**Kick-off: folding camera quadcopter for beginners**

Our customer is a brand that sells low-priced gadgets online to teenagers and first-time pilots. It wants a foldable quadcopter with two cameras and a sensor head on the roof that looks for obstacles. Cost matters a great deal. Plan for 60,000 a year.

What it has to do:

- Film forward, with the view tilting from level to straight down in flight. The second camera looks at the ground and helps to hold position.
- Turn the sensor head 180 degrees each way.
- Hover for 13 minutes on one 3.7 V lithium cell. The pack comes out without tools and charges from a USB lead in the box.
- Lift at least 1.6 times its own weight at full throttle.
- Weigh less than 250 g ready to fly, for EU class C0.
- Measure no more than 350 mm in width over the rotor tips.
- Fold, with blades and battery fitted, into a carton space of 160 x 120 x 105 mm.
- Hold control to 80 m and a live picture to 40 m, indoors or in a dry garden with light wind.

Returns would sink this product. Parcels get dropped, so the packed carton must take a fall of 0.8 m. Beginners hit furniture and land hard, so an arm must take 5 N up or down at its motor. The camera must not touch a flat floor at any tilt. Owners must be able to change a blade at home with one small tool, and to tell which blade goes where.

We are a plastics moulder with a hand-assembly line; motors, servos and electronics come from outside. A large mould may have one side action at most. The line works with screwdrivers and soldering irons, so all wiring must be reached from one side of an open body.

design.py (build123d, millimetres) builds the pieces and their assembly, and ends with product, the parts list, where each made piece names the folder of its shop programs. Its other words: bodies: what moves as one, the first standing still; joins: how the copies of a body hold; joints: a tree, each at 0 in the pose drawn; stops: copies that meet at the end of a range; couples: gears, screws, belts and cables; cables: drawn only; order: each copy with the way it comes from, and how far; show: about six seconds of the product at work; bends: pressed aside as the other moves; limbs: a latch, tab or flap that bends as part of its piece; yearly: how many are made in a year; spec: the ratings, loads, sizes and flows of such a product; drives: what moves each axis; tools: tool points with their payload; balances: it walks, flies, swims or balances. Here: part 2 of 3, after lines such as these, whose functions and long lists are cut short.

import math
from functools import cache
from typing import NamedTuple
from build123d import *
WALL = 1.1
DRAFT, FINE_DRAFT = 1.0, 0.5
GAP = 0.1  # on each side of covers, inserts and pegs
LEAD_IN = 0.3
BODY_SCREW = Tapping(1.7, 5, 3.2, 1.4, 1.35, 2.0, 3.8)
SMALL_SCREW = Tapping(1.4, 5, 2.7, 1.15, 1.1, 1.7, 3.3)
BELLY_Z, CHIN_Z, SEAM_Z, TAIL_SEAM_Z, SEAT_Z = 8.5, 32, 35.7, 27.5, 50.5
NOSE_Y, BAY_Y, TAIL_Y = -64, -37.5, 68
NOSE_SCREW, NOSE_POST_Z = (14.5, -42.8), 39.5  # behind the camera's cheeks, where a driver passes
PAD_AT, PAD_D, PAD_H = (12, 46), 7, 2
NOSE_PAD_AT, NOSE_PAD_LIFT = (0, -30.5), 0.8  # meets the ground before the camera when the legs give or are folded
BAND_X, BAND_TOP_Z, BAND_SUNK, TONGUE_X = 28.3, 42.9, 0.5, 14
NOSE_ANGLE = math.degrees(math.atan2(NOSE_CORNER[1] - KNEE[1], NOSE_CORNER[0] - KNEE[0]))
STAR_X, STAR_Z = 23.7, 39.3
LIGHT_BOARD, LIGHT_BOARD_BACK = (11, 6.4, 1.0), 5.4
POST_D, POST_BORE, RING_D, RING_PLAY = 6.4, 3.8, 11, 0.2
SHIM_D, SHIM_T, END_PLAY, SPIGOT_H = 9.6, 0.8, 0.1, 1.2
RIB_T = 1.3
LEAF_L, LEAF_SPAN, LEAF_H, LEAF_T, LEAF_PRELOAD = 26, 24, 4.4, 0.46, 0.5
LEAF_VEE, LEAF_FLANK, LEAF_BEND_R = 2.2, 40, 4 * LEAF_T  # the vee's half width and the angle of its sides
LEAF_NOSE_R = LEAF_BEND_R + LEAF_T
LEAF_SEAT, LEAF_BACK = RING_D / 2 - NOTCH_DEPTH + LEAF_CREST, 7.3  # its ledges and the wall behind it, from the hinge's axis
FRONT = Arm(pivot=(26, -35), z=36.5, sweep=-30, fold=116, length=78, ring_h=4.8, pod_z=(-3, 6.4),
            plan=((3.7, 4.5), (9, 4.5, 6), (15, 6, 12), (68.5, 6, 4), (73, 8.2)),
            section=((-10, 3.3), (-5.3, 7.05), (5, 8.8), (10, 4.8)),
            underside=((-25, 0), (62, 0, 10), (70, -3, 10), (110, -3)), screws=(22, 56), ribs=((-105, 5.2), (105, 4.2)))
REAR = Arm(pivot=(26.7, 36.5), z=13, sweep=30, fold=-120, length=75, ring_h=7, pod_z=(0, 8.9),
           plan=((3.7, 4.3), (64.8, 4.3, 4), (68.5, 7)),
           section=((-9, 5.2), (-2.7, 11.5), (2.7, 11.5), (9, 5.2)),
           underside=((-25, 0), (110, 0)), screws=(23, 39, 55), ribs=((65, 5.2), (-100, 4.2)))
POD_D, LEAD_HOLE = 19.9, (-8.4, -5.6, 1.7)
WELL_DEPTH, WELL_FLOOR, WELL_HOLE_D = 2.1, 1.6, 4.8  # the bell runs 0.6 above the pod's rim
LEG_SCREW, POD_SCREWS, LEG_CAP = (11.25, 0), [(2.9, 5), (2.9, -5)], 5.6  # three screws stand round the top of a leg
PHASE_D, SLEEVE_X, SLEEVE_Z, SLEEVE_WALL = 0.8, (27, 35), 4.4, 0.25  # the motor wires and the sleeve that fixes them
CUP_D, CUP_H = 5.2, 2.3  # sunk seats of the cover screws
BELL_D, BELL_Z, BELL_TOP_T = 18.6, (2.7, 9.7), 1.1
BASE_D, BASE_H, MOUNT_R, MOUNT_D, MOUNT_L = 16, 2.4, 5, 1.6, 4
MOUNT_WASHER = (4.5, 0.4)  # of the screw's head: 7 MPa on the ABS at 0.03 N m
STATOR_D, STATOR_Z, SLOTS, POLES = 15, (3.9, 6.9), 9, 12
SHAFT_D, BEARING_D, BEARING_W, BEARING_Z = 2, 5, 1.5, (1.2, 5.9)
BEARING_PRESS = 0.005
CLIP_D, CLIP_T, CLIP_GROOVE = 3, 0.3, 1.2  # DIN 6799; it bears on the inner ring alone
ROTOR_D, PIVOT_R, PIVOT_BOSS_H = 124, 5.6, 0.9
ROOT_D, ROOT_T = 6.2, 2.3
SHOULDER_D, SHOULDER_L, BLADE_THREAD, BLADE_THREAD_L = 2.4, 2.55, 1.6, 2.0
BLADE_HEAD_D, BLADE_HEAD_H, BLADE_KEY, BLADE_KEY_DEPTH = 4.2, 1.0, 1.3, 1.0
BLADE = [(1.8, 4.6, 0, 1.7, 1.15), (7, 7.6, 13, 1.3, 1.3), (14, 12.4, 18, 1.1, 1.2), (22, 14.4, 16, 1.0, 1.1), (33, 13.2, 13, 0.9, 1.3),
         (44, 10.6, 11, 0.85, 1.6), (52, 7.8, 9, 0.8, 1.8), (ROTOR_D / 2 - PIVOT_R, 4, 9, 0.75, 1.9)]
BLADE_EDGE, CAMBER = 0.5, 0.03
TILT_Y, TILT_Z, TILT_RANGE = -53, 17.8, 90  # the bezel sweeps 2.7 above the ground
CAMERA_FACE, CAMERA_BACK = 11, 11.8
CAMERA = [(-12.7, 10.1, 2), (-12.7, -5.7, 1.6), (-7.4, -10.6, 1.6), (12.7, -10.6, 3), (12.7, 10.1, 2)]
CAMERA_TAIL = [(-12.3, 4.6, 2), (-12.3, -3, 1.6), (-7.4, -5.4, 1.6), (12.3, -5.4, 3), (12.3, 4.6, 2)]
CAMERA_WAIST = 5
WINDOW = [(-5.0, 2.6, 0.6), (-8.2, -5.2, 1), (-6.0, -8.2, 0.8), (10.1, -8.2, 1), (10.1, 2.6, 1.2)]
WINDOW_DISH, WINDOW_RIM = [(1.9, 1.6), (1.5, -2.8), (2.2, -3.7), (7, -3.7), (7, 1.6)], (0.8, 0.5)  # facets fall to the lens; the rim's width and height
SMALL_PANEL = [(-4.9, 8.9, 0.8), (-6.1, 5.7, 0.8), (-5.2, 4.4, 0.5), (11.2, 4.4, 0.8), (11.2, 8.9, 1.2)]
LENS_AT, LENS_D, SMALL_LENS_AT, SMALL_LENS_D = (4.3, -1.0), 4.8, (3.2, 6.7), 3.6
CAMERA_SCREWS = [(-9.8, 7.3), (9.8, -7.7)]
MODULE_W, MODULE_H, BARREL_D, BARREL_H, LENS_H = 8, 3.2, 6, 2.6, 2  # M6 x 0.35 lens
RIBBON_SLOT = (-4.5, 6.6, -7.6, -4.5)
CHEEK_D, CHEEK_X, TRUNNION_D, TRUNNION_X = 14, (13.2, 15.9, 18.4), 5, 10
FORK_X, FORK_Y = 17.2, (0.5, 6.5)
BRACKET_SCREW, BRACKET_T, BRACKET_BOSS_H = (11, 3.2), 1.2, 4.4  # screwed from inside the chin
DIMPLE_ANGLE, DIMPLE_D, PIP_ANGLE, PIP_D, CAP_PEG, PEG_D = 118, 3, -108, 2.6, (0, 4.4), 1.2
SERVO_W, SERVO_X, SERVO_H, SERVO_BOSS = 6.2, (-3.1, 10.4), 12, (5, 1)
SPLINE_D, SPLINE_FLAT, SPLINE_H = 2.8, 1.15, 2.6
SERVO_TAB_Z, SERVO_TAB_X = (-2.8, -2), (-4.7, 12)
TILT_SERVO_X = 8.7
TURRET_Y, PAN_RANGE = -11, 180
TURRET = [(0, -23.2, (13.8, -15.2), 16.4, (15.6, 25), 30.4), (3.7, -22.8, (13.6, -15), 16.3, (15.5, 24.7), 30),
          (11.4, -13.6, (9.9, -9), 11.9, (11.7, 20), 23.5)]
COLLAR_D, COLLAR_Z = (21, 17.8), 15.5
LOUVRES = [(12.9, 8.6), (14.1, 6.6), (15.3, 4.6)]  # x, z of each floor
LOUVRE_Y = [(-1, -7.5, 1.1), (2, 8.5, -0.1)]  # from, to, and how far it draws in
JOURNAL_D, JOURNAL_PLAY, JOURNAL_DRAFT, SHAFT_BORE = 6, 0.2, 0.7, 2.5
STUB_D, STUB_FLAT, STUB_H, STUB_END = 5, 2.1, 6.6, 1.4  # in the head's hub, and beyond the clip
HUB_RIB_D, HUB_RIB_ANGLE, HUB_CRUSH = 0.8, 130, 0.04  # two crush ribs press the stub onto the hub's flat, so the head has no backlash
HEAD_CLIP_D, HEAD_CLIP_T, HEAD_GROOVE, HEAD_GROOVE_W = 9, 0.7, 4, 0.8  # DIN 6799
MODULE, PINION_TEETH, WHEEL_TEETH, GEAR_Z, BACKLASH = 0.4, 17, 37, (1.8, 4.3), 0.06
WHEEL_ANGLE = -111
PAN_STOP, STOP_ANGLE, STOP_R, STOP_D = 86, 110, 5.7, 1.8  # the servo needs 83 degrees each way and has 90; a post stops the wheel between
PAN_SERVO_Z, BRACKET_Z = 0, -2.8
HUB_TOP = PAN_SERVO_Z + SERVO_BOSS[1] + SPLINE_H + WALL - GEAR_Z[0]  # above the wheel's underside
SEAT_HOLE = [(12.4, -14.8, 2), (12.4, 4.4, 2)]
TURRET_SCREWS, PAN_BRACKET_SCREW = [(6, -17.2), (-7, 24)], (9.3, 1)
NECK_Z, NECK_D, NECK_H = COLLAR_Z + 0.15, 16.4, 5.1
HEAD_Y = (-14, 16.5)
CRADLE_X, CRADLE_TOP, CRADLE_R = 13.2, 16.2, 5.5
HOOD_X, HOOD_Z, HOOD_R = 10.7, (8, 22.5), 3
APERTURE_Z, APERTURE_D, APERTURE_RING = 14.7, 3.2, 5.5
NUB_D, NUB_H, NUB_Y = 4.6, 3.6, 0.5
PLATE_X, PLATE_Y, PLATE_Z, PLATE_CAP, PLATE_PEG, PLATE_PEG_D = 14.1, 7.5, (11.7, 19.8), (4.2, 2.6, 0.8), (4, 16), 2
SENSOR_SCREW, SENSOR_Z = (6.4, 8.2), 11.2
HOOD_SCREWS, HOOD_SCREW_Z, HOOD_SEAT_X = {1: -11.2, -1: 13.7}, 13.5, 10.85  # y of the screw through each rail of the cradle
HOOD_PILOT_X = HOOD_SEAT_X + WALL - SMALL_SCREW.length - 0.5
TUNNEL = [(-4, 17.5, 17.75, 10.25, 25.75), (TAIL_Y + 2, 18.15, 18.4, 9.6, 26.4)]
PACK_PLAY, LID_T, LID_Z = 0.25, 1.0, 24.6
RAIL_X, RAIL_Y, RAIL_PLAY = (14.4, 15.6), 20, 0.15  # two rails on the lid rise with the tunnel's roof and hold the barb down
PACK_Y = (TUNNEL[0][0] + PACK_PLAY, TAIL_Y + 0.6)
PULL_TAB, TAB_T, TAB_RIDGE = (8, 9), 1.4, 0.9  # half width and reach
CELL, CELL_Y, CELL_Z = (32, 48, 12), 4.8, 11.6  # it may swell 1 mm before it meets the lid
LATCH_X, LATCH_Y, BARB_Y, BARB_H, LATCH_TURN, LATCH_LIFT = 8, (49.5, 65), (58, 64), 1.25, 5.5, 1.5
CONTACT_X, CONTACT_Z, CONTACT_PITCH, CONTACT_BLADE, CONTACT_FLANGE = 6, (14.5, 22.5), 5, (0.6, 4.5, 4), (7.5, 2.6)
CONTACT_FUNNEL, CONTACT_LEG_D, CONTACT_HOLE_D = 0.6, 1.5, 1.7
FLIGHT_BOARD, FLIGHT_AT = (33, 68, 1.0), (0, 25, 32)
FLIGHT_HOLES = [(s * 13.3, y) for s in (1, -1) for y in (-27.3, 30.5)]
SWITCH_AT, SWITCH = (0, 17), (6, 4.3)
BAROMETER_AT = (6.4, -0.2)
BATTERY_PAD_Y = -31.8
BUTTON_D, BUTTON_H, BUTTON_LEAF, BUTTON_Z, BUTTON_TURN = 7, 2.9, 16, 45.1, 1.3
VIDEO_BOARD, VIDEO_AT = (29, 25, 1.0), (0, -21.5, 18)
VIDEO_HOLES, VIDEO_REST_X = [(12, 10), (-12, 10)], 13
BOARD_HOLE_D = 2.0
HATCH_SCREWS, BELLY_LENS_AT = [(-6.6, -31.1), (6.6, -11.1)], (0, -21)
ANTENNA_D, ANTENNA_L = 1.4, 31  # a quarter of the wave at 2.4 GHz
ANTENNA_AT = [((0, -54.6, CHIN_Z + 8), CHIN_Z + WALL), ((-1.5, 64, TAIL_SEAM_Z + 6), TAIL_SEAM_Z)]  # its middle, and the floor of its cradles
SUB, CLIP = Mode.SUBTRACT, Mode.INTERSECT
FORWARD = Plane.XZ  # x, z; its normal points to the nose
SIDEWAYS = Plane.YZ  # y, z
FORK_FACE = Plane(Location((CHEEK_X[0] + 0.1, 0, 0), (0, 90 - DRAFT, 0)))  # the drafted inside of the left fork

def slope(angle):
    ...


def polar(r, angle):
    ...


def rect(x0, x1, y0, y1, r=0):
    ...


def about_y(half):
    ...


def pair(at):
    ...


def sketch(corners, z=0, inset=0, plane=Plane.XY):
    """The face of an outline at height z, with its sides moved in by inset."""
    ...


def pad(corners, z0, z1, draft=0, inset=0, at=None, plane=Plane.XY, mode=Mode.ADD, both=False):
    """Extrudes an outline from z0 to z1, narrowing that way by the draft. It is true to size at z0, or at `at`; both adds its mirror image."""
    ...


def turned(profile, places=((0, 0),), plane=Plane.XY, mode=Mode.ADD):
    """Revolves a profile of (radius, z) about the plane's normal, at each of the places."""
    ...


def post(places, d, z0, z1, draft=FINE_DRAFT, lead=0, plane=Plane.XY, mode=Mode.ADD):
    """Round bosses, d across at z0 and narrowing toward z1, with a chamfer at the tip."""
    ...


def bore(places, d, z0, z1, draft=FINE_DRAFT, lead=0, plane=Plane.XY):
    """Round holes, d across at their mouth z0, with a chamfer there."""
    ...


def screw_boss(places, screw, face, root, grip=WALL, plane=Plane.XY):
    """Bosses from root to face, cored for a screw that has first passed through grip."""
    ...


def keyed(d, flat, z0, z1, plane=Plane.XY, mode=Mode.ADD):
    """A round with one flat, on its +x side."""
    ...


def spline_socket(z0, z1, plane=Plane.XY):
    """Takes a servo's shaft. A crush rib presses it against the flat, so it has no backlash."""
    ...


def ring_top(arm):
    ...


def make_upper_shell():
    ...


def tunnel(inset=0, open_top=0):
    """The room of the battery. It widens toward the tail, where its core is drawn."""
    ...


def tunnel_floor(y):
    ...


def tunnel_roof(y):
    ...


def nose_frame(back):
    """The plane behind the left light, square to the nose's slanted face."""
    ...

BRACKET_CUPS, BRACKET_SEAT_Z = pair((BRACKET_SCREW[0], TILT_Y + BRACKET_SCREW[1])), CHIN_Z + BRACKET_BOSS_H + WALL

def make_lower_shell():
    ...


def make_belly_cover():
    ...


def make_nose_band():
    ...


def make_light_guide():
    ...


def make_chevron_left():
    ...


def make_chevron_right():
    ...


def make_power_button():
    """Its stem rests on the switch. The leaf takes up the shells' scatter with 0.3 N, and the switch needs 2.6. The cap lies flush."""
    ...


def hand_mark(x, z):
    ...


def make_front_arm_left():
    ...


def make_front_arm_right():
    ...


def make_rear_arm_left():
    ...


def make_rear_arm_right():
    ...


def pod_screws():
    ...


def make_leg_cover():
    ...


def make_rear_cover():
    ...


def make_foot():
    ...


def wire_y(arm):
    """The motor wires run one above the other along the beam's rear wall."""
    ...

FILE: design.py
def make_wire_sleeve():
    with BuildPart() as sleeve:
        with BuildSketch(SIDEWAYS.offset(SLEEVE_X[0])):
            SlotCenterToCenter(2 * PHASE_D + 0.1, PHASE_D + 0.05 + 2 * SLEEVE_WALL, 90)
            SlotCenterToCenter(2 * PHASE_D + 0.1, PHASE_D + 0.05, 90, mode=SUB)
        extrude(amount=SLEEVE_X[1] - SLEEVE_X[0])
    return sleeve.part


def make_pivot_shim():
    with BuildPart() as shim:
        with BuildSketch():
            Circle(SHIM_D / 2)
            Circle((POST_D + RING_PLAY) / 2, mode=SUB)
        extrude(amount=SHIM_T)
    return shim.part


def make_detent_leaf():
    """A strip with a vee, which drops into the notches of the arm's ring. It is drawn as it sits; z is the way it presses."""
    foot = LEAF_VEE + LEAF_T * slope(LEAF_FLANK / 2)
    face = [(0, LEAF_T + foot * slope(LEAF_FLANK), LEAF_NOSE_R), (foot, LEAF_T, LEAF_BEND_R), (LEAF_L / 2, LEAF_T)]
    back = [(LEAF_L / 2, 0), (LEAF_VEE, 0, LEAF_NOSE_R), (0, LEAF_VEE * slope(LEAF_FLANK), LEAF_BEND_R)]
    with BuildPart() as leaf:
        pad(about_y(face + back), -LEAF_H / 2, LEAF_H / 2, plane=FORWARD)
    return leaf.part


# ======== Rotors ========
def make_motor_stator():
    low, high = STATOR_Z
    with BuildPart() as stator:
        post([(0, 0)], BASE_D, 0, BASE_H, 0, LEAD_IN)
        post([(0, 0)], BEARING_D + 1.8, BASE_H, BEARING_Z[1] + BEARING_W, 0)
        with BuildSketch(Plane.XY.offset(low)):
            Circle(STATOR_D / 2)
            Circle(STATOR_D / 2 - 0.7, mode=SUB)
            with PolarLocations(STATOR_D / 2, SLOTS, 180 / SLOTS):
                Rectangle(3, 1.2, mode=SUB)
            with PolarLocations(STATOR_D / 3, SLOTS):
                Rectangle(4.4, 1.2)
        extrude(amount=high - low)
        with PolarLocations(0, SLOTS):
            pad(rect(-1.3, 1.3, low - 0.8, high + 0.8, 0.9), 4.1, 6.5, plane=SIDEWAYS)  # windings
        bore([(0, 0)], BEARING_D - BEARING_PRESS, 0, BEARING_Z[0] + BEARING_W, 0)
        bore([(0, 0)], BEARING_D - BEARING_PRESS, BEARING_Z[1] + BEARING_W, BEARING_Z[1], 0)
        bore([(0, 0)], BEARING_D - 0.8, 0, high, 0)
        bore([polar(MOUNT_R, a) for a in (0, 120, 240)], MOUNT_D, 0, BASE_H, 0)
        pad(rect(-BASE_D, LEAD_HOLE[1] - 0.4, -LEAD_HOLE[2], LEAD_HOLE[2]), 0, BASE_H - 0.6, mode=SUB)
        pad(rect(-BASE_D, 0, -LEAD_HOLE[2], LEAD_HOLE[2]), 0, BEARING_Z[0], mode=SUB)  # the clip slides in here
    return stator.part


def make_motor_bell():
    low, high = BELL_Z
    r, under, groove = BELL_D / 2, high - BELL_TOP_T, BEARING_Z[0] - CLIP_T - 0.05
    with BuildPart() as bell:
        turned([(r - 0.6, low), (r, low), (r, high, 0.4), (2.8, high), (2.3, high + 0.7), (0, high + 0.7), (0, 0.2), (SHAFT_D / 2, 0.2), (SHAFT_D / 2, groove),
                (CLIP_GROOVE / 2, groove), (CLIP_GROOVE / 2, BEARING_Z[0]), (SHAFT_D / 2, BEARING_Z[0]), (SHAFT_D / 2, BEARING_Z[1] + BEARING_W),
                (1.4, BEARING_Z[1] + BEARING_W), (2, under), (r - 0.6, under)])
        turned([(r - 0.1, high - 1.9), (r + 1, high - 1.9), (r + 1, high - 1.7), (r - 0.1, high - 1.7)], mode=SUB)  # seam of the cap and the steel ring
        with PolarLocations(0, POLES):
            pad(rect(STATOR_D / 2 + 0.2, r - 0.5, -1.6, 1.6), STATOR_Z[0] - 0.5, STATOR_Z[1] + 0.5)  # magnets
        post(pair((PIVOT_R, 0)), 4.4, high, high + PIVOT_BOSS_H, 0)
        bore(pair((PIVOT_R, 0)), BLADE_THREAD, high + PIVOT_BOSS_H, under, 0)
        bore([polar(5.7, a) for a in (55, 90, 125, 235, 270, 305)], 2.5, high, under, 0)
    return bell.part


def make_bearing_outer_ring():
    with BuildPart() as ring:
        turned(rect(1.75, BEARING_D / 2, 0, BEARING_W))
    return ring.part


def make_bearing_inner_ring():
    with BuildPart() as ring:
        turned(rect((SHAFT_D - BEARING_PRESS) / 2, 1.7, 0, BEARING_W))
    return ring.part


def e_clip(d, groove, thick):
    with BuildPart() as clip:
        with BuildSketch():
            Circle(d / 2)
            Circle(groove / 2, mode=SUB)
            Rectangle(d, 0.85 * groove, align=(Align.MIN, Align.CENTER), mode=SUB)
        extrude(amount=thick)
    return clip.part


def make_shaft_clip():
    return e_clip(CLIP_D, CLIP_GROOVE, CLIP_T)


def chord_line(row, share, lift=0):
    """A point of the blade's mean line; share runs from -1 at the trailing edge to 1 at the leading edge."""
    x, chord, pitch, _, z = row
    y = share * chord / 2
    return Vector(x, y, z + y * slope(pitch) + CAMBER * chord * (0.5 - share**2) + lift)


def aerofoil(row):
    shares, fullness = (-1, -0.5, 0, 0.5, 1), (0, 0.55, 0.95, 1, 0)
    upper, lower = ([chord_line(row, s, way * (BLADE_EDGE + f * (row[3] - BLADE_EDGE)) / 2) for s, f in zip(shares, fullness)] for way in (1, -1))
    return Face(Wire([Edge.make_spline(upper), Edge.make_line(upper[-1], lower[-1]), Edge.make_spline(lower[::-1]), Edge.make_line(lower[0], upper[0])]))


def make_blade_ccw():
    with BuildPart() as blade:
        loft([aerofoil(row) for row in BLADE])
        post([(0, 0)], ROOT_D, 0, ROOT_T, 0)
        bore([(0, 0)], SHOULDER_D + 0.2, ROOT_T, 0, 0, 0.15)
    return blade.part


def make_blade_cw():
    with BuildPart() as blade:
        add(make_blade_ccw().mirror(Plane.XZ))
        x, _, z = chord_line(BLADE[1], 0, BLADE[1][3] / 2)
        hand_mark(x, z + 0.15)
    return blade.part


def make_blade_screw():
    """A shoulder screw; z = 0 is the shoulder's end, which seats on the bell."""
    top = SHOULDER_L + BLADE_HEAD_H
    with BuildPart() as screw:
        turned([(0, -BLADE_THREAD_L), (BLADE_THREAD / 2, -BLADE_THREAD_L), (BLADE_THREAD / 2, 0), (SHOULDER_D / 2, 0), (SHOULDER_D / 2, SHOULDER_L),
                (BLADE_HEAD_D / 2, SHOULDER_L), (BLADE_HEAD_D / 2, top - 0.3), (BLADE_HEAD_D / 2 - 0.3, top), (0, top)])
        with BuildSketch(Plane.XY.offset(top)):
            RegularPolygon(BLADE_KEY / 2, 6, major_radius=False)
        extrude(amount=-BLADE_KEY_DEPTH, mode=SUB)
    return screw.part


# ======== Camera ========
def servo_cradle(z0, z1, reach):
    """A rib across the housing that is notched for the tilt servo, one against its front face, and one behind its base."""
    end = TILT_SERVO_X - SERVO_H
    pad(rect(end - 1.3, end - GAP, -3.4, 3.4), z0, z1, FINE_DRAFT, at=z1, plane=FORWARD)
    for x in reach:
        pad(rect(x, x + 1.3, -4.45, 4.45), z0, z1, FINE_DRAFT, at=z1, plane=FORWARD)
    pad(rect(end, TILT_SERVO_X, -SERVO_W / 2, SERVO_W / 2), -SERVO_X[1] - GAP, -SERVO_X[0] + GAP, inset=-GAP, plane=FORWARD, mode=SUB)


def trunnion_bores():
    post([(0, 0)], TRUNNION_D + 0.2, TRUNNION_X, CHEEK_X[0], 0, plane=SIDEWAYS, mode=SUB)
    post([(0, 0)], TRUNNION_D + 0.2, -TRUNNION_X, -CHEEK_X[0], 0, plane=SIDEWAYS, mode=SUB)


@cache
def camera_front_skin(inset=0):
    with BuildPart() as skin:
        pad(CAMERA, -inset, CAMERA_FACE - 1.2 * inset, DRAFT, inset, at=0, plane=FORWARD)
        if not inset:
            fillet(skin.edges().group_by(Axis.Y)[0], 0.5)
    return skin.part


def make_camera_front():
    inner = CAMERA_FACE - 1.2 * WALL
    x, z = LENS_AT
    with BuildPart() as front:
        add(camera_front_skin())
        add(camera_front_skin(WALL), mode=SUB)
        pad(WINDOW, CAMERA_FACE - 0.2, CAMERA_FACE + 1.1, 30, -1.5, plane=FORWARD)  # bezel
        pad(WINDOW, CAMERA_FACE, CAMERA_FACE + 2, inset=-GAP, plane=FORWARD, mode=SUB)
        pad(SMALL_PANEL, CAMERA_FACE - 0.3, CAMERA_FACE + 1, plane=FORWARD, mode=SUB)
        bore([SMALL_LENS_AT], SMALL_LENS_D - 0.8, CAMERA_FACE, inner, 0, plane=FORWARD)
        socket = rect(x - MODULE_W / 2, x + MODULE_W / 2, z - MODULE_W / 2, z + MODULE_W / 2)
        pad(socket, inner + 0.2, inner - BARREL_H - 2, DRAFT, -WALL - 2 * GAP, plane=FORWARD)
        pad(socket, inner - BARREL_H, 0, inset=-GAP, plane=FORWARD, mode=SUB)
        pad(socket, inner, 0, inset=0.3, plane=FORWARD, mode=SUB)
        bore([LENS_AT], LENS_D, CAMERA_FACE, inner, 0, plane=FORWARD)
        screw_boss(CAMERA_SCREWS, SMALL_SCREW._replace(boss=3.9), 0, inner + 0.2, plane=FORWARD)
        pad(rect(-3.3, -2.2, -2.6, 2.6), inner + 0.2, -SERVO_X[0] + GAP, FINE_DRAFT, at=0, plane=FORWARD)  # rib that holds the servo in its cradle
        trunnion_bores()
    return front.part


@cache
def camera_back_skin(inset=0):
    with BuildPart() as skin:
        loft([sketch(CAMERA, inset, inset - inset * slope(DRAFT), FORWARD),
              sketch(CAMERA, -CAMERA_WAIST + 0.3 * inset, inset + CAMERA_WAIST * slope(DRAFT), FORWARD),
              sketch(CAMERA_TAIL, -CAMERA_BACK + inset, 0.75 * inset + 0.25 * inset, FORWARD)], ruled=True)
    return skin.part


def make_camera_back():
    corners = [rect(x - math.copysign(1.6, x), 2 * x, z - math.copysign(1.6, z), 2 * z, 1.6) for x, z in CAMERA_SCREWS]
    with BuildPart() as inside:
        servo_cradle(-CAMERA_BACK, -SERVO_X[1] + 2.6, (-1, TILT_SERVO_X))
        for corner in corners:
            pad(corner, 0, -CAMERA_BACK, -DRAFT, -1.2, plane=FORWARD)
        add(camera_back_skin(WALL / 2), mode=CLIP)
    with BuildPart() as back:
        add(camera_back_skin())
        add(camera_back_skin(WALL), mode=SUB)
        add(inside.part)
        post(CAMERA_SCREWS, SMALL_SCREW.head + 0.3, -WALL, -CAMERA_BACK, -FINE_DRAFT, plane=FORWARD, mode=SUB)
        for corner in corners:
            pad(corner, -CAMERA_WAIST + 2, -CAMERA_BACK, -DRAFT, plane=FORWARD, mode=SUB)  # opens the screw's well to the outside
        bore(CAMERA_SCREWS, SMALL_SCREW.clear, 0, -WALL, 0, plane=FORWARD)
        pad(rect(*RIBBON_SLOT, 0.6), -CAMERA_WAIST, -CAMERA_BACK, -DRAFT, plane=FORWARD, mode=SUB)
        trunnion_bores()
    return back.part


def make_camera_window():
    floor, (wide, high) = WALL + 0.05, WINDOW_RIM
    with BuildPart() as window:
        pad(WINDOW, 0, floor)
        pad(WINDOW, floor, floor + high, 30)
        loft([sketch([corner[:2] for corner in WINDOW], floor + high, wide), sketch(WINDOW_DISH, floor)], ruled=True, mode=SUB)
        bore([LENS_AT], LENS_D, floor, 0, 0, 0.15)
    return window.part


def make_small_lens():
    """A dummy with nothing behind it; the second camera is the one in the belly."""
    r = SMALL_LENS_D / 2
    with BuildPart() as lens:
        turned([(0, -0.9), (r - 0.45, -0.9), (r - 0.45, 0), (r, 0), (r, 0.25), (r / 2, 0.65, 3), (0, 0.65)])
    return lens.part


def camera_module():
    """z = 0 is the shoulder of the lens barrel; it looks along +z."""
    with BuildPart() as module:
        post([(0, 0)], BARREL_D, -BARREL_H, 0, 0, 0.3)
        pad(rect(-MODULE_W / 2, MODULE_W / 2, -MODULE_W / 2, MODULE_W / 2, 0.3), -BARREL_H, -BARREL_H - MODULE_H)
        turned([(0, 0), (LENS_D / 2 - GAP, 0), (LENS_D / 2 - GAP, LENS_H), (1.9, LENS_H), (1.2, LENS_H - 0.5), (0.7, LENS_H - 0.15, 1), (0, LENS_H - 0.15)])
    return module.part


def make_camera_module():
    return camera_module()


def make_belly_camera():
    return camera_module()


def cheek_dimple():
    """The dimple on a cheek's rim; half of it lies in the fork and half in the cap."""
    with Locations((CHEEK_X[1], *polar(CHEEK_D / 2 + 0.6, DIMPLE_ANGLE))):
        Sphere(DIMPLE_D / 2, rotation=(DIMPLE_ANGLE + 90, 0, 0), mode=SUB)


def make_camera_bracket():
    inner, joint, _ = CHEEK_X
    top = CHIN_Z - TILT_Z
    with BuildPart() as fork:
        pad(rect(*FORK_Y, 1, top - 1), inner - 0.5, joint, plane=SIDEWAYS)
        pad(rect(*FORK_Y, CHEEK_D / 2 + 0.4, top - 1), joint, FORK_X, plane=SIDEWAYS)
        post([(0, 0)], CHEEK_D, inner - 0.3, joint, 0, plane=SIDEWAYS)
        bore([(0, 0)], CHEEK_D - 3.6, joint, inner + 1.35, 0, plane=SIDEWAYS)
        pad(rect(FORK_Y[0] + 1.2, FORK_Y[1] - 1.2, CHEEK_D / 2 + 1.6, top - BRACKET_T - 1.2, 0.5), inner + 1.4, FORK_X, plane=SIDEWAYS, mode=SUB)
        bore([(0, 0)], TRUNNION_D + 2 * GAP, joint, inner - 1, 0, plane=SIDEWAYS)
        bore([CAP_PEG], PEG_D + 2 * GAP, joint, inner - 1, 0, plane=SIDEWAYS)
        cheek_dimple()
        split(bisect_by=FORK_FACE)
    with BuildPart() as bracket:
        pad(about_y([(FORK_X, FORK_Y[0]), (FORK_X, FORK_Y[1]), (inner, FORK_Y[1] + 1.5)]), top - BRACKET_T, top)
        add([fork.part, fork.part.mirror(Plane.YZ)])
        post(pair(BRACKET_SCREW), BODY_SCREW.boss, top, top + BRACKET_BOSS_H, lead=LEAD_IN)
        bore(pair(BRACKET_SCREW), BODY_SCREW.pilot, top + BRACKET_BOSS_H, top, 0, 0.15)
    return bracket.part


def make_cheek_cap_left():
    inner, joint, outer = CHEEK_X
    r, sleeve = CHEEK_D / 2, TRUNNION_D / 2
    with BuildPart() as cap:
        turned([(r - 1.8, joint), (r, joint), (r, outer, 1.2), (3.4, outer), (3.2, outer - 0.2), (0, outer - 0.2), (0, TRUNNION_X),
                (sleeve - LEAD_IN, TRUNNION_X),
                (sleeve - 0.05, TRUNNION_X + LEAD_IN), (sleeve + 0.02, outer - 1.2), (r - 1.8, outer - 1.2)], plane=SIDEWAYS)
        post([CAP_PEG], PEG_D, outer - 1, inner + 0.3, plane=SIDEWAYS)
        post([polar(r - 0.3, PIP_ANGLE)], PIP_D, joint, joint + 1.5, 0, 0.3, SIDEWAYS)
        spline_socket(TRUNNION_X, TRUNNION_X + SPLINE_H, SIDEWAYS)
        bore([(0, 0)], 1.9, TRUNNION_X, outer - 1.3, plane=SIDEWAYS)
        cheek_dimple()
    return cap.part


def make_cheek_cap_right():
    with BuildPart() as cap:
        add(make_cheek_cap_left().mirror(Plane.YZ))
    return cap.part


def servo_case():
    pad(rect(*SERVO_X, -SERVO_W / 2, SERVO_W / 2, 0.4), -SERVO_H, 0)
    post([(0, 0)], SERVO_BOSS[0], 0, SERVO_BOSS[1], 0)
    bore([(0, 0)], SPLINE_D + 0.1, SERVO_BOSS[1], -2, 0)


def make_tilt_servo_case():
    with BuildPart() as case:
        servo_case()
    return case.part


def make_pan_servo_case():
    with BuildPart() as case:
        servo_case()
        for x0, x1 in ((SERVO_TAB_X[0] - 1.5, SERVO_X[0] + 0.2), (SERVO_X[1] - 0.2, SERVO_TAB_X[1] + 1.5)):
            pad(rect(x0, x1, -2.5, 2.5), *SERVO_TAB_Z)
        bore([(x, 0) for x in SERVO_TAB_X], SMALL_SCREW.clear, *SERVO_TAB_Z, 0)
    return case.part


def make_servo_output():
    with BuildPart() as output:
        post([(0, 0)], SPLINE_D, -2, SERVO_BOSS[1] + 0.3, 0)
        keyed(SPLINE_D, SPLINE_FLAT, SERVO_BOSS[1], SERVO_BOSS[1] + SPLINE_H)
        bore([(0, 0)], SMALL_SCREW.pilot, SERVO_BOSS[1] + SPLINE_H, -1, 0)
    return output.part


# ======== Turret ========
def turret_section(z, front, front_corner, width, rear_corner, back, inset):
    (xf, yf), (xr, yr) = ((x - 0.9 * inset, y - math.copysign(0.7 * inset, y)) for x, y in (front_corner, rear_corner))
    ring = [(xr, yr), (0, back - inset), (-xr, yr), (inset - width, 0), (-xf, yf), (0, front + inset), (xf, yf), (width - inset, 0), (xr, yr)]
    face = Face(Wire([Edge.make_three_point_arc(*ring[k:k + 3]) for k in (0, 2, 4, 6)]))
    return face.fillet_2d(3 - inset, face.vertices()).moved(Location((0, 0, z)))


@cache
def turret_skin(inset=0):
    foot, skirt, deck = TURRET
    with BuildPart() as skin:
        loft([turret_section(foot[0] - inset, *foot[1:], inset), turret_section(skirt[0] - 0.5 * inset, *skirt[1:], 1.2 * inset),
              turret_section(deck[0] - inset, *deck[1:], inset)], ruled=True)
        turned([(0, deck[0] - 2), (COLLAR_D[0] / 2 - inset, deck[0] - 2), (COLLAR_D[0] / 2 - 1.1 * inset - 0.1, deck[0] + 0.5 - inset),
                (COLLAR_D[1] / 2 - 0.8 * inset, COLLAR_Z - inset), (0, COLLAR_Z - inset)])
    return skin.part


def index_rib(r0, r1, z0, z1):
    """At the back of the collar and of the neck. The two are in line when the centred servo's wheel goes into mesh."""
    loft([sketch(about_y([(0.9, r - 0.7), (0.3, r + 0.4)]), z) for r, z in ((r0, z0), (r1, z1))], ruled=True)


def make_turret_base():
    with BuildPart() as inside:
        post([(0, 0)], JOURNAL_D + 2.8, COLLAR_Z, GEAR_Z[1] + 0.15, DRAFT)
        screw_boss(TURRET_SCREWS, BODY_SCREW, 0, COLLAR_Z)
        screw_boss(pair(PAN_BRACKET_SCREW), SMALL_SCREW, BRACKET_Z, COLLAR_Z)
    with BuildPart() as bounds:
        add(turret_skin(WALL / 2))
        pad(about_y(SEAT_HOLE), BRACKET_Z, 1)
    with BuildPart() as base:
        add(turret_skin())
        add(turret_skin(WALL), mode=SUB)
        add(inside.part & bounds.part)
        index_rib(COLLAR_D[0] / 2, COLLAR_D[1] / 2, TURRET[2][0], COLLAR_Z)
        bore([(0, 0)], JOURNAL_D + JOURNAL_PLAY, GEAR_Z[1] + 0.15, COLLAR_Z, JOURNAL_DRAFT, 0.2)
        for x, z in LOUVRES:
            for y0, y1, lean in LOUVRE_Y:
                pad([(x - 0.15, y0), (x - 0.15 - lean, y1), (x + 2, y1), (x + 2, y0)], z, z + 2.5, -8, mode=SUB, both=True)
    return base.part


def gear_sketch(teeth, phase):
    """Involute teeth of 20 degrees; one is centred on the angle phase."""
    pitch = MODULE * teeth / 2
    base, root, tip = pitch * math.cos(math.radians(20)), pitch - 1.4 * MODULE, pitch + MODULE
    involute = lambda r: math.degrees(math.sqrt(max((r / base) ** 2 - 1, 0)) - math.acos(min(base / r, 1)))
    half = lambda r: 90 / teeth - math.degrees(BACKLASH / 2 / pitch) + involute(pitch) - involute(r)
    radii = [root, *(max(base, root + 0.1) + (tip - max(base, root + 0.1)) * k / 3 for k in range(4))]
    edges = []
    for middle in (phase + 360 * k / teeth for k in range(teeth)):
        up, down = ([polar(r, middle + s * half(r)) for r in radii] for s in (-1, 1))
        edges += [Edge.make_spline(up), Edge.make_line(up[-1], down[-1]), Edge.make_spline(down[::-1]),
                  Edge.make_line(down[0], polar(root, middle + 360 / teeth - half(root)))]
    return Face(Wire(edges))


def make_pan_pinion():
    """The pinion and the hollow shaft that carries the head."""
    groove, end = NECK_Z + STUB_H, NECK_Z + STUB_H + HEAD_GROOVE_W + STUB_END
    with BuildPart() as pinion:
        extrude(gear_sketch(PINION_TEETH, WHEEL_ANGLE).moved(Location((0, 0, GEAR_Z[0] - 0.3))), GEAR_Z[1] - GEAR_Z[0] + 0.3)
        post([(0, 0)], JOURNAL_D, GEAR_Z[1], NECK_Z, JOURNAL_DRAFT)
        post([(0, 0)], STUB_D, NECK_Z, end, lead=LEAD_IN)
        turned(rect(HEAD_GROOVE / 2, STUB_D, groove, groove + HEAD_GROOVE_W), mode=SUB)
        pad(rect(STUB_FLAT, STUB_D, -STUB_D, STUB_D), NECK_Z, end, -FINE_DRAFT, mode=SUB)
        bore([(0, 0)], SHAFT_BORE, GEAR_Z[0] - 0.3, end, lead=0.2)
    return pinion.part


def make_head_clip():
    return e_clip(HEAD_CLIP_D, HEAD_GROOVE, HEAD_CLIP_T)


def make_pan_wheel():
    hub = PAN_SERVO_Z + SERVO_BOSS[1] + 0.3 - GEAR_Z[0]
    with BuildPart() as wheel:
        extrude(gear_sketch(WHEEL_TEETH, WHEEL_ANGLE + 180 + 180 / WHEEL_TEETH), GEAR_Z[1] - GEAR_Z[0] - 0.2)
        turned(rect(2.6, 5.1, 1.2, 3), mode=SUB)
        post([(0, 0)], 5.2, hub, HUB_TOP, 0)
        lug = PAN_STOP + 2 * math.degrees(math.asin(STOP_D / 2 / STOP_R))
        post([polar(STOP_R, STOP_ANGLE + s * lug) for s in (1, -1)], STOP_D, 0, PAN_SERVO_Z + 0.4 - GEAR_Z[0])
        spline_socket(hub, HUB_TOP - WALL)
        bore([(0, 0)], SMALL_SCREW.clear, HUB_TOP, 0, 0)
    return wheel.part


WHEEL_AT = polar(MODULE * (PINION_TEETH + WHEEL_TEETH) / 2, WHEEL_ANGLE)
PAN_SERVO_SCREWS = [(WHEEL_AT[0] + x, WHEEL_AT[1]) for x in SERVO_TAB_X]


def make_servo_bracket():
    """Two sockets pilot it on the base's bosses and crush ribs centre the servo, which fixes the gears' distance."""
    x, y = WHEEL_AT
    socket, rib = SMALL_SCREW.boss + GAP, 0.8
    with BuildPart() as bracket:
        pad(about_y(SEAT_HOLE), -WALL, 0, inset=0.3)
        post(PAN_SERVO_SCREWS, SMALL_SCREW.boss, -WALL / 2, -4.6)
        bore(PAN_SERVO_SCREWS, SMALL_SCREW.pilot, 0, -4.6, 0, 0.15)
        pad(rect(x + SERVO_X[0], x + SERVO_X[1], y - SERVO_W / 2, y + SERVO_W / 2), 1, -6, FINE_DRAFT, -GAP, mode=SUB)
        ribs = [(x + along, y + s * (SERVO_W + rib - 0.04) / 2) for along in (-1, 8) for s in (1, -1)]
        post([*ribs, (x + SERVO_X[0] - (rib - 0.04) / 2, y), (x + SERVO_X[1] + (rib - 0.04) / 2, y)], rib, -WALL, 0, 0, 0.2)
        post(pair(PAN_BRACKET_SCREW), socket + 2, 0, WALL)
        bore(pair(PAN_BRACKET_SCREW), socket, WALL, 0, 0, 0.2)
        bore(pair(PAN_BRACKET_SCREW), SMALL_SCREW.clear, 0, -WALL, 0)
        stop = tuple(Vector(WHEEL_AT) + Vector(polar(STOP_R, STOP_ANGLE)))[:2]
        post([stop], STOP_D + 0.8, 0, PAN_SERVO_Z - BRACKET_Z)
        post([stop], STOP_D, PAN_SERVO_Z - BRACKET_Z, GEAR_Z[0] - 0.3 - BRACKET_Z)
        bore([(0, 0)], 5, 0, -WALL, 0)
    return bracket.part


def hood_outline():
    low, high = HOOD_Z
    return about_y([(HOOD_X, low, HOOD_R), (HOOD_X - (high - low) * slope(FINE_DRAFT), high, HOOD_R)])


@cache
def cradle_room():
    """The bed of the hood, the notches for the side plates and the hollow of the neck."""
    low = HOOD_Z[0]
    with BuildPart() as room:
        pad(about_y([(HOOD_X, low, HOOD_R), (HOOD_X + 0.12, CRADLE_TOP + 2)]), -HEAD_Y[1] - 1, -HEAD_Y[0] + 1, inset=-GAP, plane=FORWARD)
        pad(rect(-HOOD_X + 1.6, HOOD_X - 1.6, HEAD_Y[0] + 1.2, HEAD_Y[1] - 1.2, 1), low + 1, NECK_H + 1.2, DRAFT)
        pad(rect(HOOD_X - 1, PLATE_X, -PLATE_Y, PLATE_Y), PLATE_Z[0] - GAP, CRADLE_TOP + 1, -DRAFT, -GAP, both=True)
        post([(0, 0)], NECK_D - 2.3, low, WALL, DRAFT)
    return room.part


def make_head_cradle():
    with BuildPart() as cradle:
        pad(about_y([(CRADLE_X - 0.2, NECK_H, CRADLE_R), (CRADLE_X, CRADLE_TOP)]), -HEAD_Y[1] - 1, -HEAD_Y[0] + 1, plane=FORWARD)
        pad(rect(-20, 20, *HEAD_Y), CRADLE_TOP, 0, FINE_DRAFT, mode=CLIP)
        post([(0, 0)], NECK_D, NECK_H + 0.5, 0, DRAFT, 0.3)
        index_rib(NECK_D / 2 - 0.2, NECK_D / 2, 0, NECK_H)
        add(cradle_room(), mode=SUB)
        post([(0, 0)], STUB_D + 2.8, WALL / 2, STUB_H)
        with BuildPart(mode=SUB):
            post([(0, 0)], STUB_D + 2 * GAP, 0, STUB_H)
            pad(rect(STUB_FLAT, STUB_D, -STUB_D, STUB_D), 0, STUB_H, -FINE_DRAFT, mode=SUB)
        rib_r = (STUB_D + HUB_RIB_D) / 2 - STUB_H * slope(FINE_DRAFT) - HUB_CRUSH
        post([polar(rib_r, s * HUB_RIB_ANGLE) for s in (1, -1)], HUB_RIB_D, STUB_H, 0, lead=LEAD_IN)
        screw_boss(pair(SENSOR_SCREW), SMALL_SCREW, SENSOR_Z, NECK_H + 1)
        for s, y in HOOD_SCREWS.items():
            bore([(y, HOOD_SCREW_Z)], SMALL_SCREW.head + 0.3, s * PLATE_X, s * (HOOD_SEAT_X + WALL), 0, plane=SIDEWAYS)
            bore([(y, HOOD_SCREW_Z)], SMALL_SCREW.clear, s * PLATE_X, s * HOOD_X, 0, plane=SIDEWAYS)
    return cradle.part

@cache
def hood_room():
    with BuildPart() as room:
        pad(about_y([(HOOD_X + 0.05, 0), (HOOD_X - 0.15, HOOD_Z[1], HOOD_R)]), -HEAD_Y[1], -HEAD_Y[0], inset=WALL, plane=FORWARD)
        pad(rect(-HOOD_X - 1, HOOD_X + 1, *HEAD_Y), 0, HOOD_Z[0] + HOOD_R)
        pad(rect(-20, 20, HEAD_Y[0] + 1.2, HEAD_Y[1] - 1.2), HOOD_Z[0] - 2, HOOD_Z[1], FINE_DRAFT, at=HOOD_Z[0], mode=CLIP)
    return room.part


def make_head_hood():
    low, high = HOOD_Z
    face = -HEAD_Y[0]
    with BuildPart() as bosses:
        for s, y in HOOD_SCREWS.items():
            inner, outer = (y + math.copysign(SMALL_SCREW.boss / 2, y) * k for k in (-1, 1.2))
            pad(rect(s * (HOOD_PILOT_X - 0.8), s * HOOD_X, inner, outer), HOOD_SCREW_Z - SMALL_SCREW.boss / 2, high, -FINE_DRAFT)
        pad(hood_outline(), -HEAD_Y[1], face, inset=WALL / 2, plane=FORWARD, mode=CLIP)
    with BuildPart() as hood:
        pad(hood_outline(), -HEAD_Y[1] - 1, face + 1, plane=FORWARD)
        pad(rect(-20, 20, *HEAD_Y), low, high, FINE_DRAFT, mode=CLIP)
        add(hood_room(), mode=SUB)
        turned([(0, high - 0.5), (NUB_D / 2, high - 0.5), (NUB_D / 2 - 0.1, high + NUB_H, 1.9), (0, high + NUB_H)], [(0, NUB_Y)])
        bore([(0, NUB_Y)], NUB_D - 2.2, high - WALL, high + NUB_H - 1.5, 2)
        add(bosses.part)
        for s, y in HOOD_SCREWS.items():
            post([(y, HOOD_SCREW_Z)], SMALL_SCREW.boss, s * (HOOD_X - 0.5), s * HOOD_SEAT_X, 0, plane=SIDEWAYS)
            bore([(y, HOOD_SCREW_Z)], SMALL_SCREW.pilot, s * HOOD_SEAT_X, s * HOOD_PILOT_X, 0, 0.15, SIDEWAYS)
        bore([(0, APERTURE_Z)], APERTURE_RING, face, face - 0.35, 0, plane=FORWARD)
        bore([(0, APERTURE_Z)], APERTURE_D, face, face - 1.6, 0, plane=FORWARD)
        for s in (1, -1):
            bore(pair(PLATE_PEG), PLATE_PEG_D, s * (HOOD_X + 1), s * (HOOD_X - 1.4), 0, plane=SIDEWAYS)
    return hood.part


def make_side_plate():
    """z = 0 is its rim, which lies on the hood's side."""
    depth, (w, h, rise) = PLATE_X - HOOD_X + 0.05, PLATE_CAP
    outline = about_y([(PLATE_Y, PLATE_Z[0], 0.6), (PLATE_Y, PLATE_Z[1], 2.5)])
    middle = sum(PLATE_Z) / 2
    with BuildPart() as plate:
        pad(outline, 0, depth, 4)
        pad(rect(-w, w, middle - h, middle + h, 1), depth, depth + rise, 8)
        pad(outline, 0, depth - WALL, 4, WALL, mode=SUB)
        post(pair(PLATE_PEG), PLATE_PEG_D - 2 * GAP, depth - WALL / 2, -1.2, 0, 0.25)
    return plate.part


def make_infrared_sensor():
    x, y = SENSOR_SCREW
    axis = APERTURE_Z - SENSOR_Z
    with BuildPart() as sensor:
        pad(rect(-x - 1.9, x + 1.9, -7.5, y + 1.9, 1), 0, WALL)
        pad(rect(-3, 3, -7.5, -3, 0.3), WALL, axis + 2.5)
        post([(0, axis)], 4.4, 7, -HEAD_Y[0] - 1.5, 0, 0.4, FORWARD)
        pad(rect(-2, 2, 0, 4), WALL, WALL + 1)
        bore(pair(SENSOR_SCREW), SMALL_SCREW.clear, 0, WALL, 0)
    return sensor.part


# ======== Battery ========
@cache
def pack_room():
    with BuildPart() as room:
        add(tunnel(PACK_PLAY + WALL, 3))
        pad(rect(-25, 25, *PACK_Y), LID_Z + 1, BELLY_Z, FINE_DRAFT, WALL, at=LID_Z, mode=CLIP)
    return room.part


@cache
def socket_notch():
    with BuildPart() as notch:
        pad(rect(-CONTACT_X, CONTACT_X, PACK_Y[0] - 1, PACK_Y[0] + 2), CONTACT_Z[0], LID_Z + 1, -FINE_DRAFT, -GAP)
    return notch.part


def make_battery_tray():
    floor = tunnel_floor(BARB_Y[1]) + PACK_PLAY
    with BuildPart() as tray:
        add(tunnel(PACK_PLAY))
        pad(rect(-25, 25, *PACK_Y), LID_Z, BELLY_Z, FINE_DRAFT, mode=CLIP)
        wide, end = PULL_TAB[0], PACK_Y[1] + PULL_TAB[1]
        pad(rect(-wide, wide, PACK_Y[1] - 3, end, 2), LID_Z, LID_Z - TAB_T, DRAFT)
        for z0, z1 in ((LID_Z - 0.2, LID_Z + TAB_RIDGE), (LID_Z - TAB_T + 0.2, LID_Z - TAB_T - TAB_RIDGE)):
            pad(rect(1.5 - wide, wide - 1.5, end - 1.8, end - 0.6), z0, z1, DRAFT)  # ridges for finger and thumb
        add(pack_room(), mode=SUB)
        x, (root, tip) = LATCH_X, LATCH_Y
        pad(about_y([(x, tip), (x, root), (x + 1, root), (x + 1, tip + 1)]), BELLY_Z, CELL_Z, mode=SUB)  # frees the latch
        pad([(BARB_Y[0], floor + 0.4), (BARB_Y[0], floor), (BARB_Y[0] + 3, floor - BARB_H), (BARB_Y[1], floor - BARB_H), (BARB_Y[1], floor + 0.4)],
            -x + 0.5, x - 0.5, plane=SIDEWAYS)
        pad(rect(x + 2.5, x + 2.5 + WALL, CELL_Y, CELL_Y + CELL[1]), floor + 0.9, CELL_Z, both=True)  # ribs under the cell
        behind = CELL_Y + CELL[1] + 0.3
        pad(rect(x + 1.5, 14, behind, behind + RIB_T), floor + 0.5, CELL_Z + 2.5, FINE_DRAFT, both=True)
        pad(rect(11, 14.5, PACK_Y[0] + 6.15, PACK_Y[0] + 7.45), floor + 0.9, CELL_Z + 5, FINE_DRAFT, both=True)  # behind the protection board
        add(socket_notch(), mode=SUB)
    return tray.part


def make_battery_lid():
    half = [(w - PACK_PLAY - 0.05, y, 0.5) for (_, _, w, *_), y in zip(TUNNEL, PACK_Y)]
    with BuildPart() as lid:
        pad(about_y(half), 0, LID_T)
        pad(about_y(half), 0, -0.9, inset=WALL + GAP)
        pad(about_y(half), 0, -0.9, inset=WALL + GAP + LID_T, mode=SUB)
        pad(rect(-CONTACT_X, CONTACT_X, PACK_Y[0], PACK_Y[0] + 2), 0, CONTACT_Z[1] + GAP - LID_Z)  # holds the socket down
        y = BARB_Y[1] - 1
        post([(0, y)], 2.6, 0, tunnel_floor(y) + PACK_PLAY + WALL + LATCH_LIFT - LID_Z, DRAFT)  # a thumb can't bend the latch past this
        rail = [(RAIL_Y - 2, LID_T), *((y, tunnel_roof(y) - RAIL_PLAY - LID_Z) for y in (RAIL_Y, TAIL_Y)), (TAIL_Y, LID_T)]
        pad(rail, *RAIL_X, plane=SIDEWAYS, both=True)
    return lid.part


def make_cell():
    with BuildPart() as cell:
        Box(*CELL, align=(Align.CENTER, Align.MIN, Align.MIN))
        fillet(cell.edges().filter_by(Axis.Y), 2)
    return cell.part


def contact_blades(y0, y1, play=0, draft=0, mode=Mode.ADD):
    """The two blades from y0 to y1, or their slots; they narrow that way by the draft. One stands and one lies, so a plug goes in only one way round."""
    thick, _, high = CONTACT_BLADE
    middle = (CONTACT_Z[1] - CONTACT_Z[0]) / 2
    for x, wide, tall in ((CONTACT_PITCH / 2, thick, high), (-CONTACT_PITCH / 2, high, thick)):
        pad(rect(x - wide / 2, x + wide / 2, middle - tall / 2, middle + tall / 2), -y0, -y1, draft, -play, plane=FORWARD, mode=mode)


def make_protection_board():
    """The cell's fuse and protection, with the pack's socket, which also takes the set's USB charging lead. y = 0 is the pack's front."""
    high = CONTACT_Z[1] - CONTACT_Z[0]
    with BuildPart() as board:
        pad(rect(-CONTACT_X, CONTACT_X, 0.1, 5.2), 0, high)
        pad(rect(-CONTACT_X - 1.2, CONTACT_X + 1.2, WALL + 0.15, WALL + 1.2), 0, high)
        pad(rect(-15, 15, 5.2, 6.1), -2.5, high + 0.5)
        pad(rect(8.5, 12.5, 4.2, 5.2), 1, 6, both=True)
        contact_blades(0, CONTACT_BLADE[1] + 0.2, 0.02, mode=SUB)
        contact_blades(0.1, 1.3, CONTACT_FUNNEL, 30, SUB)
    return board.part


def make_contact_block():
    """y = 0 is the end of the tunnel; the flange slides down the grooves on the bulkhead, and the legs are soldered into the flight board."""
    high, (x, depth) = CONTACT_Z[1] - CONTACT_Z[0], CONTACT_FLANGE
    with BuildPart() as block:
        pad(rect(-CONTACT_X, CONTACT_X, -depth, 0), 0, high)
        pad(rect(-x, x, -depth, -WALL - 0.25), 0, high)
        contact_blades(0, CONTACT_BLADE[1] - 0.5)
        contact_blades(CONTACT_BLADE[1] - 0.5, CONTACT_BLADE[1], draft=20)
        board, y = FLIGHT_AT[2] - CONTACT_Z[0], FLIGHT_AT[1] + BATTERY_PAD_Y - TUNNEL[0][0]
        pad(rect(-CONTACT_PITCH + 0.8, CONTACT_PITCH - 0.8, y - 1.3, y + 1.3), high - 2, board)
        post(pair((CONTACT_PITCH / 2, y)), CONTACT_LEG_D, board, board + FLIGHT_BOARD[2] + 0.8, 0, LEAD_IN)
    return block.part


# ======== Boards and small bought parts ========
BOARD_CORNER_R = 2


def bare_board(size, holes, corner):
    with BuildPart() as board:
        with BuildSketch():
            RectangleRounded(*size[:2], corner)
            if holes:
                with Locations(*holes):
                    Circle(BOARD_HOLE_D / 2, mode=SUB)
        extrude(amount=size[2])
    return board.part


def make_flight_board():
    with BuildPart() as board:
        add(bare_board(FLIGHT_BOARD, FLIGHT_HOLES, BOARD_CORNER_R))
        bore(pair((CONTACT_PITCH / 2, BATTERY_PAD_Y)), CONTACT_HOLE_D, 0, FLIGHT_BOARD[2], 0)
    return board.part


def make_video_board():
    return bare_board(VIDEO_BOARD, VIDEO_HOLES, BOARD_CORNER_R)


def make_light_board():
    return bare_board(LIGHT_BOARD, [], 0.5)


def make_power_switch():
    w, h = SWITCH
    with BuildPart() as switch:
        pad(rect(-w / 2, w / 2, -w / 2, w / 2, 0.3), 0, h - 1)
        bore([(0, 0)], 3.9, h - 1, 1, 0)
    return switch.part


def make_switch_plunger():
    with BuildPart() as plunger:
        post([(0, 0)], 3.4, 1.5, SWITCH[1], 0)
    return plunger.part


def make_barometer_foam():
    with BuildPart() as foam:
        pad(rect(-2.8, 2.8, -2.8, 2.8, 0.5), 0, 3)
        pad(rect(-1.7, 1.7, -1.7, 1.7), 0, 1.4, mode=SUB)
    return foam.part


def make_antenna():
    with BuildPart() as antenna:
        Cylinder(ANTENNA_D / 2, ANTENNA_L, rotation=(0, 90, 0))
    return antenna.part


def make_belly_pad():
    with BuildPart() as foot:
        turned([(0, 0), (PAD_D / 2, 0), (PAD_D / 2 - 0.5, -PAD_H), (0, -PAD_H)])
    return foot.part


def pan_head_screw(d, length, head, head_h, point):
    with BuildPart() as screw:
        turned([(0, -length), (d / 2 - point[0], -length), (d / 2, point[1] - length), (d / 2, 0), (head / 2, 0), (head / 2, head_h, 0.5), (0, head_h)])
        with PolarLocations(0, 2, angular_range=180):
            pad(rect(-0.27 * head, 0.27 * head, -0.2, 0.2), head_h, head_h / 2, mode=SUB)
    return screw.part


def tapping_screw(screw):
    return pan_head_screw(screw.d, screw.length, screw.head, screw.head_h, (0.4 * screw.d, 0.8 * screw.d))


def make_body_screw():
    return tapping_screw(BODY_SCREW)


def make_small_screw():
    return tapping_screw(SMALL_SCREW)


def make_motor_screw():
    with BuildPart() as screw:
        add(pan_head_screw(MOUNT_D, MOUNT_L, 3.2, 1.3, (0.2, 0.2)))
        post([(0, 0)], MOUNT_WASHER[0], 0, MOUNT_WASHER[1], 0)
    return screw.part


# ======== Places ========
UPSIDE_DOWN = Rotation(180, 0, 0)
FACING_FORWARD, FACING_BACK = FORWARD.location, Rotation(-90, 0, 0)
CORNERS = {"front left": (FRONT, 1), "front right": (FRONT, -1), "rear left": (REAR, 1), "rear right": (REAR, -1)}
LEGGED = [corner for corner, (arm, _) in CORNERS.items() if arm is FRONT]
SPIN = dict(zip(CORNERS, (-1, 1, 1, -1)))  # seen from above; 1 is counter-clockwise
BLADE_POSE = 30  # from the line of the arm


def arm_place(arm, side):
    return Location((side * arm.pivot[0], arm.pivot[1], arm.z), (0, 0, 90 - side * (90 - arm.sweep)))


def leaf_place(arm, side):
    x, y = arm.pivot
    return Plane((side * (x - LEAF_SEAT), y, arm.z + arm.ring_h - LEAF_H / 2), (0, 1, 0), (side, 0, 0)).location


def blade_places(corner):
    return [ROTORS[corner] * Rotation(0, 0, turn) * Pos(PIVOT_R, 0, BELL_Z[1] + PIVOT_BOSS_H) for turn in (0, 180)]


def from_below(places, z):
    return [Pos(x, y, z) * UPSIDE_DOWN for x, y in places]


ARMS = {corner: arm_place(arm, side) for corner, (arm, side) in CORNERS.items()}
MOTORS = {corner: ARMS[corner] * Pos(arm.length, 0, arm.pod_z[1] - WELL_DEPTH) for corner, (arm, _) in CORNERS.items()}
ROTORS = {corner: MOTORS[corner] * Rotation(0, 0, -side * math.copysign(BLADE_POSE, arm.sweep)) for corner, (arm, side) in CORNERS.items()}
CAMERA_AT, TURRET_AT = Pos(0, TILT_Y, TILT_Z), Pos(0, TURRET_Y, SEAT_Z)
HEAD_AT = TURRET_AT * Pos(0, 0, NECK_Z)
TILT_SERVO_AT, PAN_SERVO_AT = CAMERA_AT * SIDEWAYS.offset(TILT_SERVO_X).location, TURRET_AT * Pos(*WHEEL_AT, PAN_SERVO_Z)
FLIGHT_TOP, VIDEO_TOP = (Pos(at) * Pos(0, 0, size[2]) for at, size in ((FLIGHT_AT, FLIGHT_BOARD), (VIDEO_AT, VIDEO_BOARD)))
BUTTON_AT = Pos(FLIGHT_AT[0] + SWITCH_AT[0], FLIGHT_AT[1] + SWITCH_AT[1], BUTTON_Z)
LIGHT_LEFT = nose_frame(LIGHT_BOARD_BACK + LIGHT_BOARD[2]) * Pos(0, 0, SEAM_Z + LIGHT_BOARD[1] / 2) * FACING_FORWARD
LIGHT_RIGHT = Location((-LIGHT_LEFT.position.X, *tuple(LIGHT_LEFT.position)[1:]), (0, 0, -NOSE_ANGLE)) * FACING_FORWARD
GUIDE_Y = nose_frame(0).position.Y + (BAND_SUNK + WALL + 0.2) / math.cos(math.radians(NOSE_ANGLE))

BODY_SCREWS = {
    "shells": [p for at, top in ((FRONT.pivot, ring_top(FRONT)), (REAR.pivot, ring_top(REAR)), (NOSE_SCREW, NOSE_POST_Z))
               for p in from_below(pair(at), top - SPIGOT_H - WALL)],
    "flight board": [FLIGHT_TOP * Pos(hole) for hole in FLIGHT_HOLES],
    "video board": [VIDEO_TOP * Pos(hole) for hole in VIDEO_HOLES],
    "turret": [TURRET_AT * p for p in from_below(TURRET_SCREWS, -WALL)],
    "camera": [Pos(x, y, BRACKET_SEAT_Z) for x, y in BRACKET_CUPS],
}
SMALL_SCREWS = {
    **{corner: [ARMS[corner] * p for p in from_below([(x, 0) for x in arm.screws], CUP_H - WALL)] for corner, (arm, _) in CORNERS.items()},
    **{f"{corner} pod": [ARMS[corner] * p for p in from_below(pod_screws(), FRONT.pod_z[0] + CUP_H - WALL)] for corner in LEGGED},
    **{f"{corner} leg": [ARMS[corner] * Pos(FRONT.length, 0, FRONT.pod_z[0] + WALL) * Pos(LEG_SCREW)] for corner in LEGGED},
    "belly": from_below(HATCH_SCREWS, BELLY_Z + CUP_H - WALL),
    "camera": [CAMERA_AT * Pos(x, WALL, z) * FACING_BACK for x, z in CAMERA_SCREWS],
    "pan servo": [PAN_SERVO_AT * Pos(x, 0, SERVO_TAB_Z[1]) for x in SERVO_TAB_X],
    "pan wheel": [TURRET_AT * Pos(*WHEEL_AT, GEAR_Z[0] + HUB_TOP)],
    "servo bracket": [TURRET_AT * p for p in from_below(pair(PAN_BRACKET_SCREW), BRACKET_Z - WALL)],
    "sensor": [HEAD_AT * Pos(x, y, SENSOR_Z + WALL) for x, y in pair(SENSOR_SCREW)],
    "hood": [HEAD_AT * Pos(s * (HOOD_SEAT_X + WALL), y, HOOD_SCREW_Z) * Rotation(0, 90 * s, 0) for s, y in HOOD_SCREWS.items()],
}


def copies(piece, *numbers):
    return [f"{piece}-{n}" for n in numbers]


def numbered(piece, groups):
    """The names of a piece's copies, group by group."""
    count = iter(range(1, 100))
    return {key: [f"{piece}-{next(count)}" for _ in places] for key, places in groups.items()}


body_screws, small_screws = numbered("Body screw", BODY_SCREWS), numbered("Small screw", SMALL_SCREWS)
motor_screws = numbered("Motor screw", {corner: range(3) for corner in CORNERS})
outer_rings, inner_rings = (numbered(f"Bearing {ring} ring", {corner: BEARING_Z for corner in CORNERS}) for ring in ("outer", "inner"))
blade_screws = numbered("Blade screw", {corner: range(2) for corner in CORNERS})
blades = {**numbered("Blade CCW", {c: range(2) for c in CORNERS if SPIN[c] > 0}), **numbered("Blade CW", {c: range(2) for c in CORNERS if SPIN[c] < 0})}
arms = {corner: f"{corner.split()[0].title()} arm {corner.split()[1]}-1" for corner in CORNERS}
covers = dict(zip(CORNERS, copies("Leg cover", 1, 2) + copies("Rear cover", 1, 2)))

if __name__ == "__main__":
    stator, bell, outer_ring, inner_ring, clip = make_motor_stator(), make_motor_bell(), make_bearing_outer_ring(), make_bearing_inner_ring(), make_shaft_clip()
    blade_ccw, blade_cw, blade_screw = make_blade_ccw(), make_blade_cw(), make_blade_screw()
    leg_cover, rear_cover, foot, shim, leaf = make_leg_cover(), make_rear_cover(), make_foot(), make_pivot_shim(), make_detent_leaf()
    guide, light_board, output = make_light_guide(), make_light_board(), make_servo_output()
    side_plate, antenna, belly_pad, sleeve = make_side_plate(), make_antenna(), make_belly_pad(), make_wire_sleeve()
    body_screw, small_screw, motor_screw = make_body_screw(), make_small_screw(), make_motor_screw()
    assembly = Compound(children=[
        Pos() * make_lower_shell(),  # Lower shell-1
        Pos() * make_upper_shell(),  # Upper shell-1
        Pos(0, 0, BELLY_Z) * make_belly_cover(),  # Belly cover-1
        *[Pos(x, y, PAD_H + lift) * belly_pad for x, y, lift in (*pair((*PAD_AT, 0)), (*NOSE_PAD_AT, NOSE_PAD_LIFT))],  # Belly pad
        Pos() * make_nose_band(),  # Nose band-1
        *[Pos(s * STAR_X, GUIDE_Y, STAR_Z) * Rotation(0, 90 - 90 * s, 0) * FACING_FORWARD * guide for s in (1, -1)],  # Light guide
        *[place * light_board for place in (LIGHT_LEFT, LIGHT_RIGHT)],  # Light board
        Pos() * make_chevron_left(),  # Chevron left-1
        Pos() * make_chevron_right(),  # Chevron right-1
        BUTTON_AT * make_power_button(),  # Power button-1
        Pos(FLIGHT_AT) * make_flight_board(),  # Flight board-1
        FLIGHT_TOP * Pos(SWITCH_AT) * make_power_switch(),  # Power switch-1
        FLIGHT_TOP * Pos(SWITCH_AT) * make_switch_plunger(),  # Switch plunger-1
        FLIGHT_TOP * Pos(BAROMETER_AT) * make_barometer_foam(),  # Barometer foam-1
        Pos(VIDEO_AT) * make_video_board(),  # Video board-1
        *[Pos(at) * antenna for at, _ in ANTENNA_AT],  # Antenna
        Pos(0, TUNNEL[0][0], CONTACT_Z[0]) * make_contact_block(),  # Contact block-1
        ARMS["front left"] * make_front_arm_left(),  # Front arm left-1
        ARMS["front right"] * make_front_arm_right(),  # Front arm right-1
        ARMS["rear left"] * make_rear_arm_left(),  # Rear arm left-1
        ARMS["rear right"] * make_rear_arm_right(),  # Rear arm right-1
        *[ARMS[c] * leg_cover for c in LEGGED],  # Leg cover
        *[ARMS[c] * rear_cover for c in ("rear left", "rear right")],  # Rear cover
        *[ARMS[c] * Pos(FRONT.length, 0, -FRONT.z) * foot for c in LEGGED],  # Foot
        *[ARMS[c] * Pos(0, s * wire_y(arm), SLEEVE_Z) * sleeve for c, (arm, s) in CORNERS.items()],  # Wire sleeve
